**Kick-off: rack rail kit for our 2U UPS**

Customers who buy the 2 to 3 kVA UPS want to mount it in a four-post 19-inch rack. We need a rail kit to pack with it. It is a give-away accessory, so it must be cheap. Plan for 20,000 kits a year.

**The UPS**
- Up to 40 kg, 432 mm wide, 85 mm high and about 440 mm deep, with its weight near mid-depth.
- Each side has three M4 threaded holes: two 52 mm apart, one above the other, and a third midway between them in height, 44 mm further back. The group is centred 41.5 mm above the underside. The front pair must sit 36 mm behind the finished front mounting face.
- It takes some air through its sides, which must not be blanked off.

**The rack**
- EIA-310 / IEC 60297, 450 mm opening, 9.5 mm square holes.
- Posts 600 to 800 mm apart, measured between their facing surfaces. More reach is welcome if it costs nothing.
- The loaded kit and UPS must stay inside their own 2U. The front must finish as a standard 19-inch, 2U panel width, in a dark colour to match the UPS.

**Use**
- Dry indoor rooms. The kit is fitted once or twice in its life.
- Installers carry a screwdriver and nothing else.
- The UPS comes out to the front for service while the rails stay in the rack.
- All metal parts must be electrically bonded to the rack.
- No edge that a hand meets may cut.

**Packing**
- The UPS carton has two slots, each 600 x 100 x 50 mm, with a pocket beside them for small parts.
- The whole kit, fasteners included, weighs 3 kg at most.

Processes and suppliers are open.

**Design reasoning**

**Nine millimetres a side**

The opening is 450 mm and the case 432, so I have 9 mm on each side. Height is as tight. The M4 holes sit 41.5 mm above the case's underside and should be level with the middle of the 2U space, at 44.45. That leaves 3 mm under the case for the support and its sag.

The heaviest UPS is 40 kg. I rate the pair at 50 kg, which is 245 N a rail.

Fixed-length rails are the simplest answer, but one for 800 mm posts does not enter a 600 mm carton slot. The rail must change length. Ball slides would let the UPS run out on its rails, but common ones take about 12.7 mm a side, and nobody asked for running out. So each rail is two steel sheets, one sliding in the other, with a fixed ledge under the case.

I could join the sheets with screws through slots in the overlap. That adds screws, nuts and a tightening step. Instead I fold the long edges. The rear member's edges become open hems, the runners, and the front member's edges wrap half a turn round them as guides. Beyond 0.2 mm of play a side, the sheets cannot part, lift or tilt, and only the slide is free. There is no length lock: once both ends are screwed to their posts, the rack holds the length.

**Sheet thickness**

Measured inward from the opening's edge, the stack is 0.2 mm play, a runner three sheets thick, 0.2 play again, and one sheet of guide. In 1.8 mm steel that is 7.6 mm, leaving 1.4 to the case. In 2.0 mm it is 8.4, leaving 0.6. The brackets on the UPS's sides also have to pass the runners: 0.9 mm clear with 1.8 sheet, 0.3 with 2.0, before paint. Going down to 1.5 mm cuts the ledge's bending stiffness to 58% and wins only 0.3 mm more room for sag. I choose 1.8 mm DC01 for all four members. Under the case that is 1.8 of ledge and 1.2 of air above the unit's lower line.

**Length and overlap**

The ledge belongs to the front member and runs from 26 to 422 mm behind the front flange's face, nearly the depth of the case. Behind it the same sheet edge becomes the bottom guide, 98 mm long. With the rear flange's root that makes a closed rail of 527 mm.

I let the rail run out 280 mm, to posts 807 apart, with 209 mm of overlap left. The same sheets could reach 907 with 109 of overlap, but there I estimate 1.4 mm of sag at the ledge's tip at 50 kg, which puts 0.2 into the unit below. At 40 kg it would still touch, because the slide's play, about 0.75 of the 1.4, does not shrink with the load: 0.75 + 0.8 × 0.65 = 1.27, with 1.2 available. At 807 the play gives 0.4.

The longest setting is the worst. Taking the posts as pivots and the load 224 mm back, the rear post carries 245 × 224 / 807 = 68 N. That acts 284 mm behind the guides' end, so the runner's front end presses on the ledge with 68 × 284 / 209 = 92 N. The bending moment is 68 × 0.284 = 19 N·m. The rear member's section through its slots has a modulus of about 2,000 mm³, giving 10 MPa.

The ledge reaches 30 mm in from the web's outer face, putting 19 mm under each side of the case. With all the load spread along its tip, the stress at the root is 245 × 28.2 / (396 × 1.8² / 6) = 32 MPa.

The top guide cannot run the full length. The guides leave 434.8 mm between the rails, while the case with its brackets is 437 wide. The guide therefore starts 185 mm back, well behind the brackets. The front ends of runners and guides are slanted at under 30° in plan, so a case that enters askew is led in.

A lug on the lower runner ends the travel against a finger on the bottom guide. The finger is folded toward the web, out of the bay. Closing ends when the guides meet the rear flange's root.

Behind the case a flat steel tie, 434 × 14 × 1.8 mm, joins the two front members. Each bottom guide ends in a tapped tab turned into the bay, and the tie is screwed to both tabs from the rear, through slots that allow for the rack's width. A 250 N shove at one ledge's rear end puts about 250 × 422 / (2 × 527) = 100 N through the tie, 11.8 mm above the hem's root. If 20 mm of hem takes it, the stress there is 100 × 11.8 / (20 × 1.8² / 6) = 109 MPa.

**Air and mass**

Each web has 36 slots, 25.4 × 12.7 mm, which line up when the rail is closed. They let the UPS breathe, and they take out 36 × 288 mm² × 1.8 mm of steel, or 0.147 kg a member. Without them the kit would weigh about 3.4 kg.

**Getting hold of a square hole**

The flanges turn outward and lie against the posts' facing surfaces. Cage nuts would sit behind the posts, just where the flanges lie, so I tap the flanges. Plain 1.8 mm sheet gives an M5 thread little more than two turns. A collar drawn 2 mm high makes it 3.8 mm long.

A flat-head M5 would pull through a 9.5 mm hole, so every screw through a post gets a countersunk shoulder washer. Its spigot centres the rail and its 0.5 mm rim clamps the post. The front flange has all six holes of the 2U pattern. The second and fifth hold the rail, with heads flush because the brackets lie over them. The first and sixth take the brackets' screws. The rear flange has three holes, all used.

The brackets, or ears, are 2.5 mm steel angles. An M4 countersink 1.8 mm deep leaves a 0.7 mm land there; in the rail's sheet it would leave none. Each ear is symmetric about its mid-height, so one part serves both sides.

**Making it**

At 20,000 of each member a year, progressive dies pay. Each hand has its own: pierce, draw the collars, notch, bend the flange and the front member's tab, cut off. Hems and ledge are folded on a press brake, with a tool notched to clear the tab. This asks for one thickness, inside radii of at least half of it, and a relief wherever a fold ends. The collars stand close to the bend, so they are tapped after it. The sheets are brushed to break their edges by 0.25 mm, and zinc plated after tapping. The ears are stamped in one die, tumbled and powder coated dark. The tie is blanked from the rails' sheet, tumbled and zinc plated.

Bought parts are 14 shoulder washers, ten flat-head and six pan-head M5×12, six flat-head M4×8, and four toothed washers that cut through the ears' paint.

For assembly, the rear member slides into the front member from behind, plain end first. Only then is the stop finger folded, since the lug has to pass it. The rail is run out and back, and packed. On site the rails are screwed to the posts, the tie to the front members, the ears to the UPS, and the UPS is slid home and screwed in.

**Check against the brief**

- Posts 600 to 800 mm: met, 527 to 807. The flanges' holes follow the EIA-310 pattern, in columns 465.1 mm apart.
- Carton slots: met, each closed rail is 527 × 88.1 × 44 mm in 600 × 100 × 50, and the tie lies flat beside one of them. An ear on each ledge, its long leg against the runners, brings the 44 to 46.7.
- Mass: met, 2.82 kg of the 3 allowed, with the tie and fasteners.
- Case and its holes: met, 1.4 mm clear a side at the guides, and 0.9 before paint where the ears pass the runners. In height, 3 + 85 = 88 of 88.9. The ears' holes lie 36 and 80 mm behind their front face, the front pair 52 apart. The ears bring the front to 482.6 mm, and they are dark.
- 40 kg: to be tested. At 50 kg I expect stresses to be low except beside the upper front screw, where I estimate a local peak near 240 MPa with the posts 907 mm apart, against a yield of about 220, or 140 in the softest DC01. I have no lower figure for 807 mm, so a small local set is possible there. That peak has to be worked out before release, and the flange stiffened at the screw if it is still over yield.
- Inside 2U under load: to be tested. At 50 kg and 807 mm the play gives 0.4 mm, and the shorter span bends no more than the 0.65 I estimate at 907: 0.4 + 0.65 = 1.05, and the spigots' play in the square holes adds 0.1, making 1.15 of the 1.2 available. That is too close for an estimate: I must calculate the bending at 807, and cut the slide's play if it is no lower.
- Side air: the webs are open, but airflow is to be tested. Half a slot pitch out of line, about two fifths of each opening stays clear in the overlap.
- Screwdriver only: met, all 22 screws have a size 2 cross recess and turn into tapped threads.
- Fitted once or twice: met by a plain steel slide. Dry rooms: met by zinc and paint.
- Service to the front: met, but the ledges have no outward stop, so two people must support the UPS as it comes out. With its weight about 220 mm back and the ledges starting at 26, it tips a little under 200 mm out, so the instructions must have each of them hold a side before 150.
- Bonding: to be tested, through bare zinc, screws and toothed washers.
- Edges: to be tested on the first parts; the 0.25 mm break is modelled on the rails, and the ears and the tie are tumbled.
- Cheap, at 20,000 a year: not costed. The route suits the volume, but dies and parts must be priced before release.

The weak spot is sideways load. A 250 N shove at the ledge's rear end, at full reach, puts 250 × 422 / 807 = 131 N on the rear post and 131 × 0.284 = 37 N·m into the rear member, with the posts as pivots. It yields at about 15, or 9.5 in the softest sheet. Stiff post joints help, but not enough to rely on. This comes of staying within 9 mm a side, and a rail that bends away can drop the UPS. So the tie behind the case keeps the front members from parting. Shared by both rails that is about 19 N·m each, so they can still bend, but together; whether the case then stays on its ledges is to be tested. As 19 is over the yield, the rear members first need a stiffer section or a brace from the tie to the rear posts; neither is in the model yet. The instructions must still say not to push the UPS sideways before its ears are screwed on.

That test holds up the kit's release, because the UPS could fall on someone. So does the test of the sag, because the kit could press on the unit below.

design.py (build123d, millimetres) builds the pieces and their assembly, and ends with product, the parts list, where each made piece names the folder of its shop programs. Its other words: bodies: what moves as one, the first standing still; joins: how the copies of a body hold; joints: a tree, each at 0 in the pose drawn; stops: copies that meet at the end of a range; order: each copy with the way it comes from, and how far; show: about six seconds of the product at work; stands: false if it is held, hung or bolted down; mounted: what a wall, door or bench holds; set: formed after fitting; beside: lies by the product; part_of: the larger machine; carries: the load of its use; yearly: how many are made in a year; spec: the ratings, loads, sizes and flows of such a product; tools: tool points with their payload.

FILE: design.py
"""Four-post 19-inch rail kit for a 2U UPS: two telescoping ledge rails, a tie and two ears."""
from math import pi

from build123d import *


# Rack: EIA-310 / IEC 60297, two units
U = 44.45
RACK_HOLES = [unit * U + z for unit in range(2) for z in (6.35, 22.23, 38.1)]
RACK_COLUMNS = 465.1
PANEL_W, PANEL_H = 482.6, 2 * U - 0.8
UPS_W, RATED_KG = 432, 50  # the case that the kit carries, 85 high

# The kit's bag of fasteners
#   14 countersunk shoulder washers for square holes, one under every screw through a post: the spigot (9.3 x 1.5)
#      centres the rail in the 9.5 hole; the rim (13 x 0.5) clamps the post, and four rims give an ear a level seat
#   10 flat-head screws ISO 7046 M5x12, flush in those washers: two hold a rail's front flange, three its rear flange
#   6 pan-head screws ISO 7045 M5x12: four for the ears' outer slots, on toothed washers that bond them through the
#      paint, and two for the tie
#   6 flat-head screws ISO 7046 M4x8, ears to UPS

# Rail: x from the front flange's face, y inward from the web's outer face, z from the ledge's underside
T = 1.8
BEND_R = T / 2
BEND_OUT = BEND_R + T
CORNER_R, EDGE_R = 2, 1
EDGE_BREAK = 0.25  # on the members' cut edges that a hand meets
RELIEF_W, RELIEF_Z = 3, 6.5
CLOSED = 527
RAIL_H, WEB_TOP = 79, 77.5
LIFT = 1.2  # the ledge lies this far above the unit's lower edge, as room for its sag
SLOT_L, SLOT_W = 25.4, 12.7
SLOT_X, SLOT_PITCH, SLOT_COLUMNS = 63.5, 37, 12
ROW_PITCH, SLOT_ROWS = 20, 3

# End flanges: drawn collars, tapped M5, on the EIA-310 pattern. The flanges lie behind the posts, and the front
# webs' inner faces are level with the 450 opening: 434.8 is clear for the UPS, and 438.8 for its ears (437)
FLANGE_W = 14
FLANGE_BOTTOM = U - PANEL_H / 2 - LIFT
FLANGE_TOP = FLANGE_BOTTOM + PANEL_H
FLANGE_ROOT = BEND_OUT + EDGE_R  # a flange keeps its full height this far along the web
COLLAR_Y = -5.75
FRONT_COLLARS = [z - LIFT for z in RACK_HOLES]  # the second and fifth hold the rail; the others lie behind the ear's slots
REAR_COLLARS = FRONT_COLLARS[::2]
THREAD, TAP_DRILL, COLLAR_H = 5, 4.2, 2
COLLAR_D = TAP_DRILL + T

# Runners (the rear member's open hems) slide in guides (the front member's hems) about the same axes
PLAY = 0.2  # a side
RUNNER_R = T / 2
GUIDE_R = RUNNER_R + T + PLAY
HEM_AXIS = GUIDE_R + T  # from the outer face, and from the top and bottom of the rail
HEM_LEG = 4.5  # a hem returns four thicknesses
RUNNER_Y = T + PLAY
RUNNER_FRONT, TOP_GUIDE_FRONT = 34, 185
GUIDE_END = CLOSED - FLANGE_ROOT  # the guides butt on the rear flange's root when the rail is closed
RUNNER_END = GUIDE_END - RELIEF_W

# Lead-ins for the UPS: (degrees that a hem is wrapped at its front end, length over which it reaches 180)
RUNNER_NOSE, TOP_GUIDE_NOSE, BOTTOM_GUIDE_NOSE = (90, 8), (45, 25), (120, 8)

# Ledge
LEDGE_W, LEDGE_R = 30, 8
LEDGE_FRONT, LEDGE_END = 26, 422
BOTTOM_GUIDE_FRONT = LEDGE_END + RELIEF_W

# Pull-out stop: a lug on the lower runner meets a finger of the bottom guide, which is folded
# over the runner after fitting, away from the UPS
TRAVEL = 280  # to posts 807 apart, with 209 of overlap; further out the loaded ledge would sag into the unit below
FINGER_X = BOTTOM_GUIDE_FRONT + BOTTOM_GUIDE_NOSE[1] + HEM_LEG
FINGER_W, FINGER_R, FINGER_TIP = 6, T, 1.2
FINGER_L = pi / 2 * (FINGER_R + T / 2) + FINGER_TIP  # before it is folded
LUG_END, LUG_H, LUG_L = FINGER_X - TRAVEL, FINGER_R + T, 11

# Tie behind the UPS, across the front members: each bottom guide's leg ends in a tapped tab, turned into the bay
TAB_W, TAB_H, TAB_ROOT = 18, 14, 15
TAB_BOTTOM = HEM_AXIS + EDGE_R
TAB_Y = HEM_AXIS + GUIDE_R + TAB_W / 2
TIE_SPAN = RACK_COLUMNS + 2 * (COLLAR_Y - TAB_Y)  # between the tabs' threads
TIE_W, TIE_SLOT_L, TIE_SLOT_W = 14, 8, 5.5

# Ear: x from its middle, the long leg along -y from the front face, z outward from the UPS's side
EAR_T, EAR_BEND_R, EAR_CORNER_R = 2.5, 2, 3
EAR_BEND_OUT = EAR_BEND_R + EAR_T
EAR_SHORT, EAR_LONG = (PANEL_W - UPS_W) / 2, 93
EAR_SHOULDER, EAR_STEP = 18, 3  # behind the shoulder the long leg clears the ledge
EAR_SLOT_L, EAR_SLOT_W = 11, 6.5
EAR_SLOT_Z = (RACK_COLUMNS - UPS_W) / 2
EAR_SLOT_XS = [RACK_HOLES[i] - U for i in (0, 2, 3, 5)]  # EIA-310, 2U panel
WINDOW_W, WINDOW_L, WINDOW_H, WINDOW_R = 43, 18, 8, 1.5
EAR_HOLE_SPAN, EAR_HOLE_NEAR, EAR_HOLE_FAR = 52, 36, 80
EAR_HOLES = [(-EAR_HOLE_SPAN / 2, -EAR_HOLE_NEAR), (EAR_HOLE_SPAN / 2, -EAR_HOLE_NEAR), (0, -EAR_HOLE_FAR)]
EAR_HOLE_D, EAR_SINK_D = 4.8, 8.4  # seats ISO 7046 M4 flush

RAIL_AT = {"Right": (0, 0, -FLANGE_BOTTOM), "Left": (-33, 156, -FLANGE_BOTTOM)}
LOWER_EAR_AT = (174.5, -38, 0)
UPPER_EAR_AT = (211, -62, EAR_T)
TIE_AT = (247, -26, 0)


def slot_centres():
    """(x, z) of the web's slots; both members have them, in line when the rail is closed."""
    return [(SLOT_X + column * SLOT_PITCH, RAIL_H / 2 + (row - (SLOT_ROWS - 1) / 2) * ROW_PITCH)
            for column in range(SLOT_COLUMNS) for row in range(SLOT_ROWS)]


def angle_section(leg_x, leg_y, t, r):
    """A bent angle with its heel at the origin and its legs along +x and +y."""
    size = 4 * max(leg_x, leg_y)
    with BuildSketch() as section:
        RectangleRounded(size, size, r + t, align=Align.MIN)
        with Locations((t, t)):
            RectangleRounded(size, size, r, align=Align.MIN, mode=Mode.SUBTRACT)
        Rectangle(leg_x, leg_y, align=Align.MIN, mode=Mode.INTERSECT)
    return section.sketch


def relief(x, top=False):
    """A round-ended bend relief from x to x + RELIEF_W, in the web's bottom or top edge."""
    with BuildSketch() as notch:
        with Locations((x + RELIEF_W / 2, RAIL_H if top else 0)):
            SlotOverall(2 * RELIEF_Z, RELIEF_W, rotation=90)
    return notch.sketch


def rims(shape):
    """The edges of the slots or holes in a shape's faces."""
    return [edge for face in shape.faces() for wire in face.inner_wires() for edge in wire.edges()]


def hem(r, front, end, nose, top=False, lug=False):
    """A hem of inside radius r on the web's bottom or top edge, with a slanted nose and perhaps the stop's lug."""
    wrap, ramp = nose
    with BuildPart() as fold:
        # Half a turn, cut back along a helix at the nose
        with BuildSketch(Plane.YZ.offset(front)):
            Circle(r + T)
            Circle(r, mode=Mode.SUBTRACT)
            Rectangle(2 * (r + T), r + T, align=(Align.CENTER, Align.MAX), mode=Mode.INTERSECT)
        extrude(amount=end - front)
        with BuildSketch(Plane.YZ.offset(front), mode=Mode.PRIVATE) as waste:
            Polygon((0, 0), *[Vector(-4 * HEM_AXIS, 0).rotate(Axis.Z, wrap + a) for a in (0, 140)], align=None)
        add(Solid.extrude_linear_with_rotation(waste.sketch.face(), (front, 0, 0), (ramp, 0, 0), 180 - wrap),
            mode=Mode.SUBTRACT)
        chamfer(fold.faces().filter_by(GeomType.CYLINDER).edges().filter_by(GeomType.LINE, reverse=True), EDGE_BREAK)

        # Straight leg
        with BuildPart() as strip:
            with BuildSketch(Plane.XZ.offset(-r)) as leg:
                start, high = front + ramp, HEM_LEG + LUG_H
                crest = [(LUG_END, HEM_LEG), (LUG_END, high),
                         (LUG_END - LUG_L + LUG_H, high), (LUG_END - LUG_L, HEM_LEG)] if lug else []
                Polygon((start, 0), (end, 0), (end, HEM_LEG), *crest, (start + HEM_LEG, HEM_LEG), align=None)
                fillet(leg.vertices().filter_by(lambda v: v.Y > EDGE_R), EDGE_R)
            extrude(amount=-T)
            chamfer(strip.edges().filter_by(Plane.XZ).filter_by(lambda e: e.center().Z > EDGE_R), EDGE_BREAK)
    bottom = Location((0, HEM_AXIS, HEM_AXIS)) * fold.part
    return mirror(bottom, Plane.XY.offset(RAIL_H / 2), mode=Mode.PRIVATE) if top else bottom


def stop_finger(folded):
    """The finger on the bottom guide's leg, upright as stamped or folded toward the web."""
    with BuildPart() as finger:
        with BuildSketch(Plane((FINGER_X, 2 * HEM_AXIS, HEM_AXIS + HEM_LEG), x_dir=(0, -1, 0), z_dir=(-1, 0, 0))):
            if folded:
                with Locations((0, LUG_H)):
                    add(angle_section(LUG_H + EDGE_BREAK, LUG_H + FINGER_TIP, T, FINGER_R), rotation=-90)
            else:
                with Locations((0, -EDGE_BREAK)):
                    Rectangle(T, FINGER_L + EDGE_BREAK, align=Align.MIN)
        extrude(amount=-FINGER_W)
        tip = finger.faces().sort_by(Axis.Y)[0] if folded else finger.faces().sort_by(Axis.Z)[-1]
        fillet(tip.edges().sort_by(SortBy.LENGTH)[:2], EDGE_R)
    return finger.part


def tie_tab():
    """The tab for the tie at the bottom guide's rear end, its tapped collar drawn toward the front."""
    with BuildPart() as tab:
        with BuildSketch(Location((CLOSED, HEM_AXIS + GUIDE_R, TAB_BOTTOM), 90)):
            add(angle_section(TAB_W, TAB_ROOT, T, BEND_R))
        extrude(amount=TAB_H)
        fillet(tab.edges().filter_by(Axis.X).group_by(Axis.Y)[-1] + tab.edges().filter_by(Axis.Y).group_by(Axis.X)[0],
               CORNER_R)
        chamfer(tab.edges().filter_by(Axis.Z).group_by(Axis.Y)[-1], EDGE_BREAK)  # runs on round the tab
        with Locations(Plane.YZ.offset(CLOSED - T)), Locations((TAB_Y, TAB_BOTTOM + TAB_H / 2)):
            Cylinder(COLLAR_D / 2, COLLAR_H, align=(Align.CENTER, Align.CENTER, Align.MAX))
            Hole(THREAD / 2, T + COLLAR_H)
        chamfer(rims(tab.faces().sort_by(Axis.X)[-1]), EDGE_BREAK)  # the thread's mouth
    return tab.part


def make_right_front_member(folded=True):
    with BuildPart() as member:
        # Slotted web, stepping up to the flange
        with BuildSketch(Plane.XZ) as web:
            Polygon((BEND_OUT, FLANGE_BOTTOM), (LEDGE_FRONT - RELIEF_W, FLANGE_BOTTOM), (LEDGE_FRONT - RELIEF_W, BEND_OUT),
                    (LEDGE_END, BEND_OUT), (LEDGE_END, HEM_AXIS), (GUIDE_END, HEM_AXIS), (GUIDE_END, RAIL_H - HEM_AXIS),
                    (TOP_GUIDE_FRONT, RAIL_H - HEM_AXIS), (TOP_GUIDE_FRONT, WEB_TOP), (FLANGE_ROOT, WEB_TOP),
                    (FLANGE_ROOT, FLANGE_TOP), (BEND_OUT, FLANGE_TOP), align=None)
            add([relief(LEDGE_FRONT - RELIEF_W), relief(LEDGE_END), relief(TOP_GUIDE_FRONT - RELIEF_W, top=True)],
                mode=Mode.SUBTRACT)
            for corner in [(FLANGE_ROOT, WEB_TOP), (FLANGE_ROOT, FLANGE_TOP),
                           (LEDGE_FRONT - RELIEF_W, FLANGE_BOTTOM), (TOP_GUIDE_FRONT - RELIEF_W, WEB_TOP)]:
                fillet(web.vertices().sort_by_distance(corner)[0], EDGE_R)
            with Locations(*slot_centres()):
                SlotOverall(SLOT_L, SLOT_W, mode=Mode.SUBTRACT)
        extrude(amount=-T)
        chamfer(rims(member) + member.edges().filter_by(Axis.Z).group_by(Axis.X)[-1], EDGE_BREAK)

        # Ledge
        with BuildSketch(Plane.YZ.offset(LEDGE_FRONT)):
            add(angle_section(LEDGE_W, BEND_OUT, T, BEND_R))
        extrude(amount=LEDGE_END - LEDGE_FRONT)
        fillet(member.edges().filter_by(Axis.Z).group_by(Axis.Y)[-1], LEDGE_R)

        # Front flange, its collars drawn toward the rear
        with BuildSketch(Location((0, T, FLANGE_BOTTOM), -90)):
            add(angle_section(FLANGE_W + T, BEND_OUT, T, BEND_R))
        extrude(amount=PANEL_H)
        fillet(member.edges().filter_by(Axis.X).group_by(Axis.Y)[0], CORNER_R)
        chamfer(member.edges().filter_by(Axis.Z).group_by(Axis.Y)[0], EDGE_BREAK)  # runs on round the web and ledge
        with Locations(Plane.YZ.offset(T)), Locations(*[(COLLAR_Y, z) for z in FRONT_COLLARS]):
            Cylinder(COLLAR_D / 2, COLLAR_H, align=(Align.CENTER, Align.CENTER, Align.MIN))
            Hole(THREAD / 2, T + COLLAR_H)
        chamfer(rims(member.faces().sort_by(Axis.X)[0]), EDGE_BREAK)  # the threads' mouths

        # Top and bottom guides
        add(hem(GUIDE_R, TOP_GUIDE_FRONT, GUIDE_END, TOP_GUIDE_NOSE, top=True))
        add(hem(GUIDE_R, BOTTOM_GUIDE_FRONT, GUIDE_END, BOTTOM_GUIDE_NOSE))
        add(stop_finger(folded))
        add(tie_tab())
    return member.part


def make_right_rear_member():
    with BuildPart() as member:
        # Slotted web, widening behind the runners' reliefs to the flange's root
        with BuildSketch(Plane.XZ.offset(-RUNNER_Y)) as web:
            with Locations((RUNNER_FRONT, HEM_AXIS)):
                Rectangle(GUIDE_END - RUNNER_FRONT, RAIL_H - 2 * HEM_AXIS, align=Align.MIN)
            with Locations((GUIDE_END, FLANGE_BOTTOM)):
                Rectangle(FLANGE_ROOT - BEND_OUT, RAIL_H - FLANGE_BOTTOM, align=Align.MIN)
            add([relief(RUNNER_END), relief(RUNNER_END, top=True)], mode=Mode.SUBTRACT)
            for z in (FLANGE_BOTTOM, RAIL_H):
                fillet(web.vertices().sort_by_distance((GUIDE_END, z))[0], EDGE_R)
            with Locations(*slot_centres()):
                SlotOverall(SLOT_L, SLOT_W, mode=Mode.SUBTRACT)
        extrude(amount=-T)
        chamfer(rims(member) + member.edges().filter_by(Axis.Z).group_by(Axis.X)[0], EDGE_BREAK)

        # Rear flange, its collars drawn toward the front
        with BuildSketch(Location((CLOSED, RUNNER_Y + T, FLANGE_BOTTOM), 180)):
            add(angle_section(BEND_OUT, FLANGE_W + RUNNER_Y + T, T, BEND_R))
        extrude(amount=RAIL_H - FLANGE_BOTTOM)
        fillet(member.edges().filter_by(Axis.X).group_by(Axis.Y)[0], CORNER_R)
        chamfer(member.edges().filter_by(Axis.Z).group_by(Axis.Y)[0], EDGE_BREAK)  # runs on into the reliefs
        with Locations(Plane.YZ.offset(CLOSED - T)), Locations(*[(COLLAR_Y, z) for z in REAR_COLLARS]):
            Cylinder(COLLAR_D / 2, COLLAR_H, align=(Align.CENTER, Align.CENTER, Align.MAX))
            Hole(THREAD / 2, T + COLLAR_H)
        chamfer(rims(member.faces().sort_by(Axis.X)[-1]), EDGE_BREAK)  # the threads' mouths

        # Upper and lower runners
        add(hem(RUNNER_R, RUNNER_FRONT, RUNNER_END, RUNNER_NOSE, top=True))
        add(hem(RUNNER_R, RUNNER_FRONT, RUNNER_END, RUNNER_NOSE, lug=True))
    return member.part


def make_left_front_member(folded=True):
    return mirror(make_right_front_member(folded), Plane.XZ)


def make_left_rear_member():
    return mirror(make_right_rear_member(), Plane.XZ)


def make_ear():
    half = PANEL_H / 2
    with BuildPart() as ear:
        # Angle
        with BuildSketch(Plane((0, 0, 0), x_dir=(0, -1, 0), z_dir=(-1, 0, 0))):
            add(angle_section(EAR_LONG, EAR_SHORT, EAR_T, EAR_BEND_R))
        extrude(amount=half, both=True)
        fillet(ear.edges().filter_by(Axis.Y).group_by(Axis.Z)[-1], EAR_CORNER_R)

        # The long leg narrows behind a shoulder
        with BuildSketch() as plan:
            Polygon((0, 0), (0, -EAR_LONG), (half - EAR_STEP, -EAR_LONG), (half - EAR_STEP, -EAR_SHOULDER - EAR_STEP),
                    (half, -EAR_SHOULDER), (half, 0), align=None)
            mirror(about=Plane.YZ)
            fillet(plan.vertices().filter_by(lambda v: v.Y < 0 and abs(v.X) > EAR_STEP), EAR_CORNER_R)
        extrude(amount=EAR_SHORT, mode=Mode.INTERSECT)

        # Window through the bend
        with BuildSketch():
            RectangleRounded(WINDOW_W, 2 * WINDOW_L, WINDOW_R)
        extrude(amount=EAR_T, mode=Mode.SUBTRACT)
        with BuildSketch(Plane.XZ):
            RectangleRounded(WINDOW_W, 2 * WINDOW_H, WINDOW_R)
        extrude(amount=EAR_BEND_OUT, mode=Mode.SUBTRACT)

        # Slots for the rack screws, holes for the UPS's screws
        with BuildSketch(Plane.XZ):
            with Locations(*[(x, EAR_SLOT_Z) for x in EAR_SLOT_XS]):
                SlotOverall(EAR_SLOT_L, EAR_SLOT_W, rotation=90)
        extrude(amount=EAR_T, mode=Mode.SUBTRACT)
        with Locations(*[(x, y, EAR_T) for x, y in EAR_HOLES]):
            CounterSinkHole(EAR_HOLE_D / 2, EAR_SINK_D / 2, counter_sink_angle=90)
    return ear.part


def make_tie():
    with BuildPart() as tie:
        with BuildSketch():
            RectangleRounded(TIE_SPAN + TIE_W, TIE_W, CORNER_R)
            with Locations((-TIE_SPAN / 2, 0), (TIE_SPAN / 2, 0)):
                SlotOverall(TIE_SLOT_L, TIE_SLOT_W, mode=Mode.SUBTRACT)
        extrude(amount=T)
    return tie.part


MEMBERS = [f"{side} {end} member" for end in ("front", "rear") for side in RAIL_AT]


def rail_steps(side):
    """The rear member slides into the front member from behind; then the stop finger is folded."""
    return [{"put": [f"{side} front member-1"], "from": [0, 0, 1], "travel": 100},
            {"put": [f"{side} rear member-1"], "from": [1, 0, 0], "travel": CLOSED}]


if __name__ == "__main__":
    ear = make_ear()
    right, left = Location(RAIL_AT["Right"]), Location(RAIL_AT["Left"])
    assembly = Compound(children=[
        right * make_right_front_member(),  # Right front member-1
        right * make_right_rear_member(),  # Right rear member-1
        left * make_left_front_member(),  # Left front member-1
        left * make_left_rear_member(),  # Left rear member-1
        Location(LOWER_EAR_AT) * ear,  # Ear-1
        Location(UPPER_EAR_AT) * ear,  # Ear-2
        Location(TIE_AT) * make_tie(),  # Tie-1
    ])

product = {
    "name": "Four-post 19-inch UPS rail kit",
    "yearly": 20000,
    "pieces": {
        **{member: {"folder": member.lower().replace(" ", "_"), "material": "steel DC01", "finish": "zinc steel",
                    "set": "front" in member} for member in MEMBERS},
        "Ear": {"folder": "ear", "material": "steel DC01", "finish": "#38393d paint"},
        "Tie": {"folder": "tie", "material": "steel DC01", "finish": "zinc steel"},
    },
    # The two front members are separate pieces, which only the rack and the tie hold as one body
    "bodies": {"front members": [f"{side} front member-1" for side in RAIL_AT],
               **{f"{side} rear": [f"{side} rear member-1"] for side in RAIL_AT}},
    "joins": [["Ear-2", "Ear-1", "rests"]],
    # A rail has no length lock: screwed to both posts, it is held at its length by the rack
    "joints": [{"name": f"{side} length", "type": "slide", "on": "front members", "moves": f"{side} rear",
                "at": [x + GUIDE_END, y, RAIL_H / 2], "axis": [1, 0, 0], "range": [0, TRAVEL]}
               for side, (x, y, _) in RAIL_AT.items()],
    "stops": [{"joint": f"{side} length", "at": end, "between": [f"{side} rear member-1", f"{side} front member-1"]}
              for side in RAIL_AT for end in (0, TRAVEL)],
    "order": [*rail_steps("Right"), *rail_steps("Left"),
              {"put": ["Ear-1"], "from": [0, 0, 1], "travel": 30},
              {"put": ["Ear-2"], "from": [0, 0, 1], "travel": 30},
              {"put": ["Tie-1"], "from": [0, 0, 1], "travel": 30}],
    "show": [{"move": {"Left length": TRAVEL}, "seconds": 1.8},
             {"move": {"Right length": TRAVEL}, "seconds": 1.8},
             {"move": {"Left length": 0, "Right length": 0}, "seconds": 2.4}],
    "carries": [{"on": [f"{side} front member-1" for side in RAIL_AT], "newtons": round(RATED_KG * 9.81)}],
    "stands": False,
    "mounted": [f"{member}-1" for member in MEMBERS],
    "beside": ["Ear-1", "Ear-2", "Tie-1"],
    "part_of": "19-inch rack",
    "spec": {"mates": [["Right front member-1", "rack 19 rail"], ["Right rear member-1", "rack 19 rail"],
                       ["Ear-1", "rack 19 2U"]],
             # With the UPS and the tie out and its post screws undone, a rail comes away into the empty bay
             "swap": {"pull": [0, 1, 0], "grip": "Right front member-1", "tools": True},
             "rated_kg": RATED_KG,
             "grams": 2820},
}
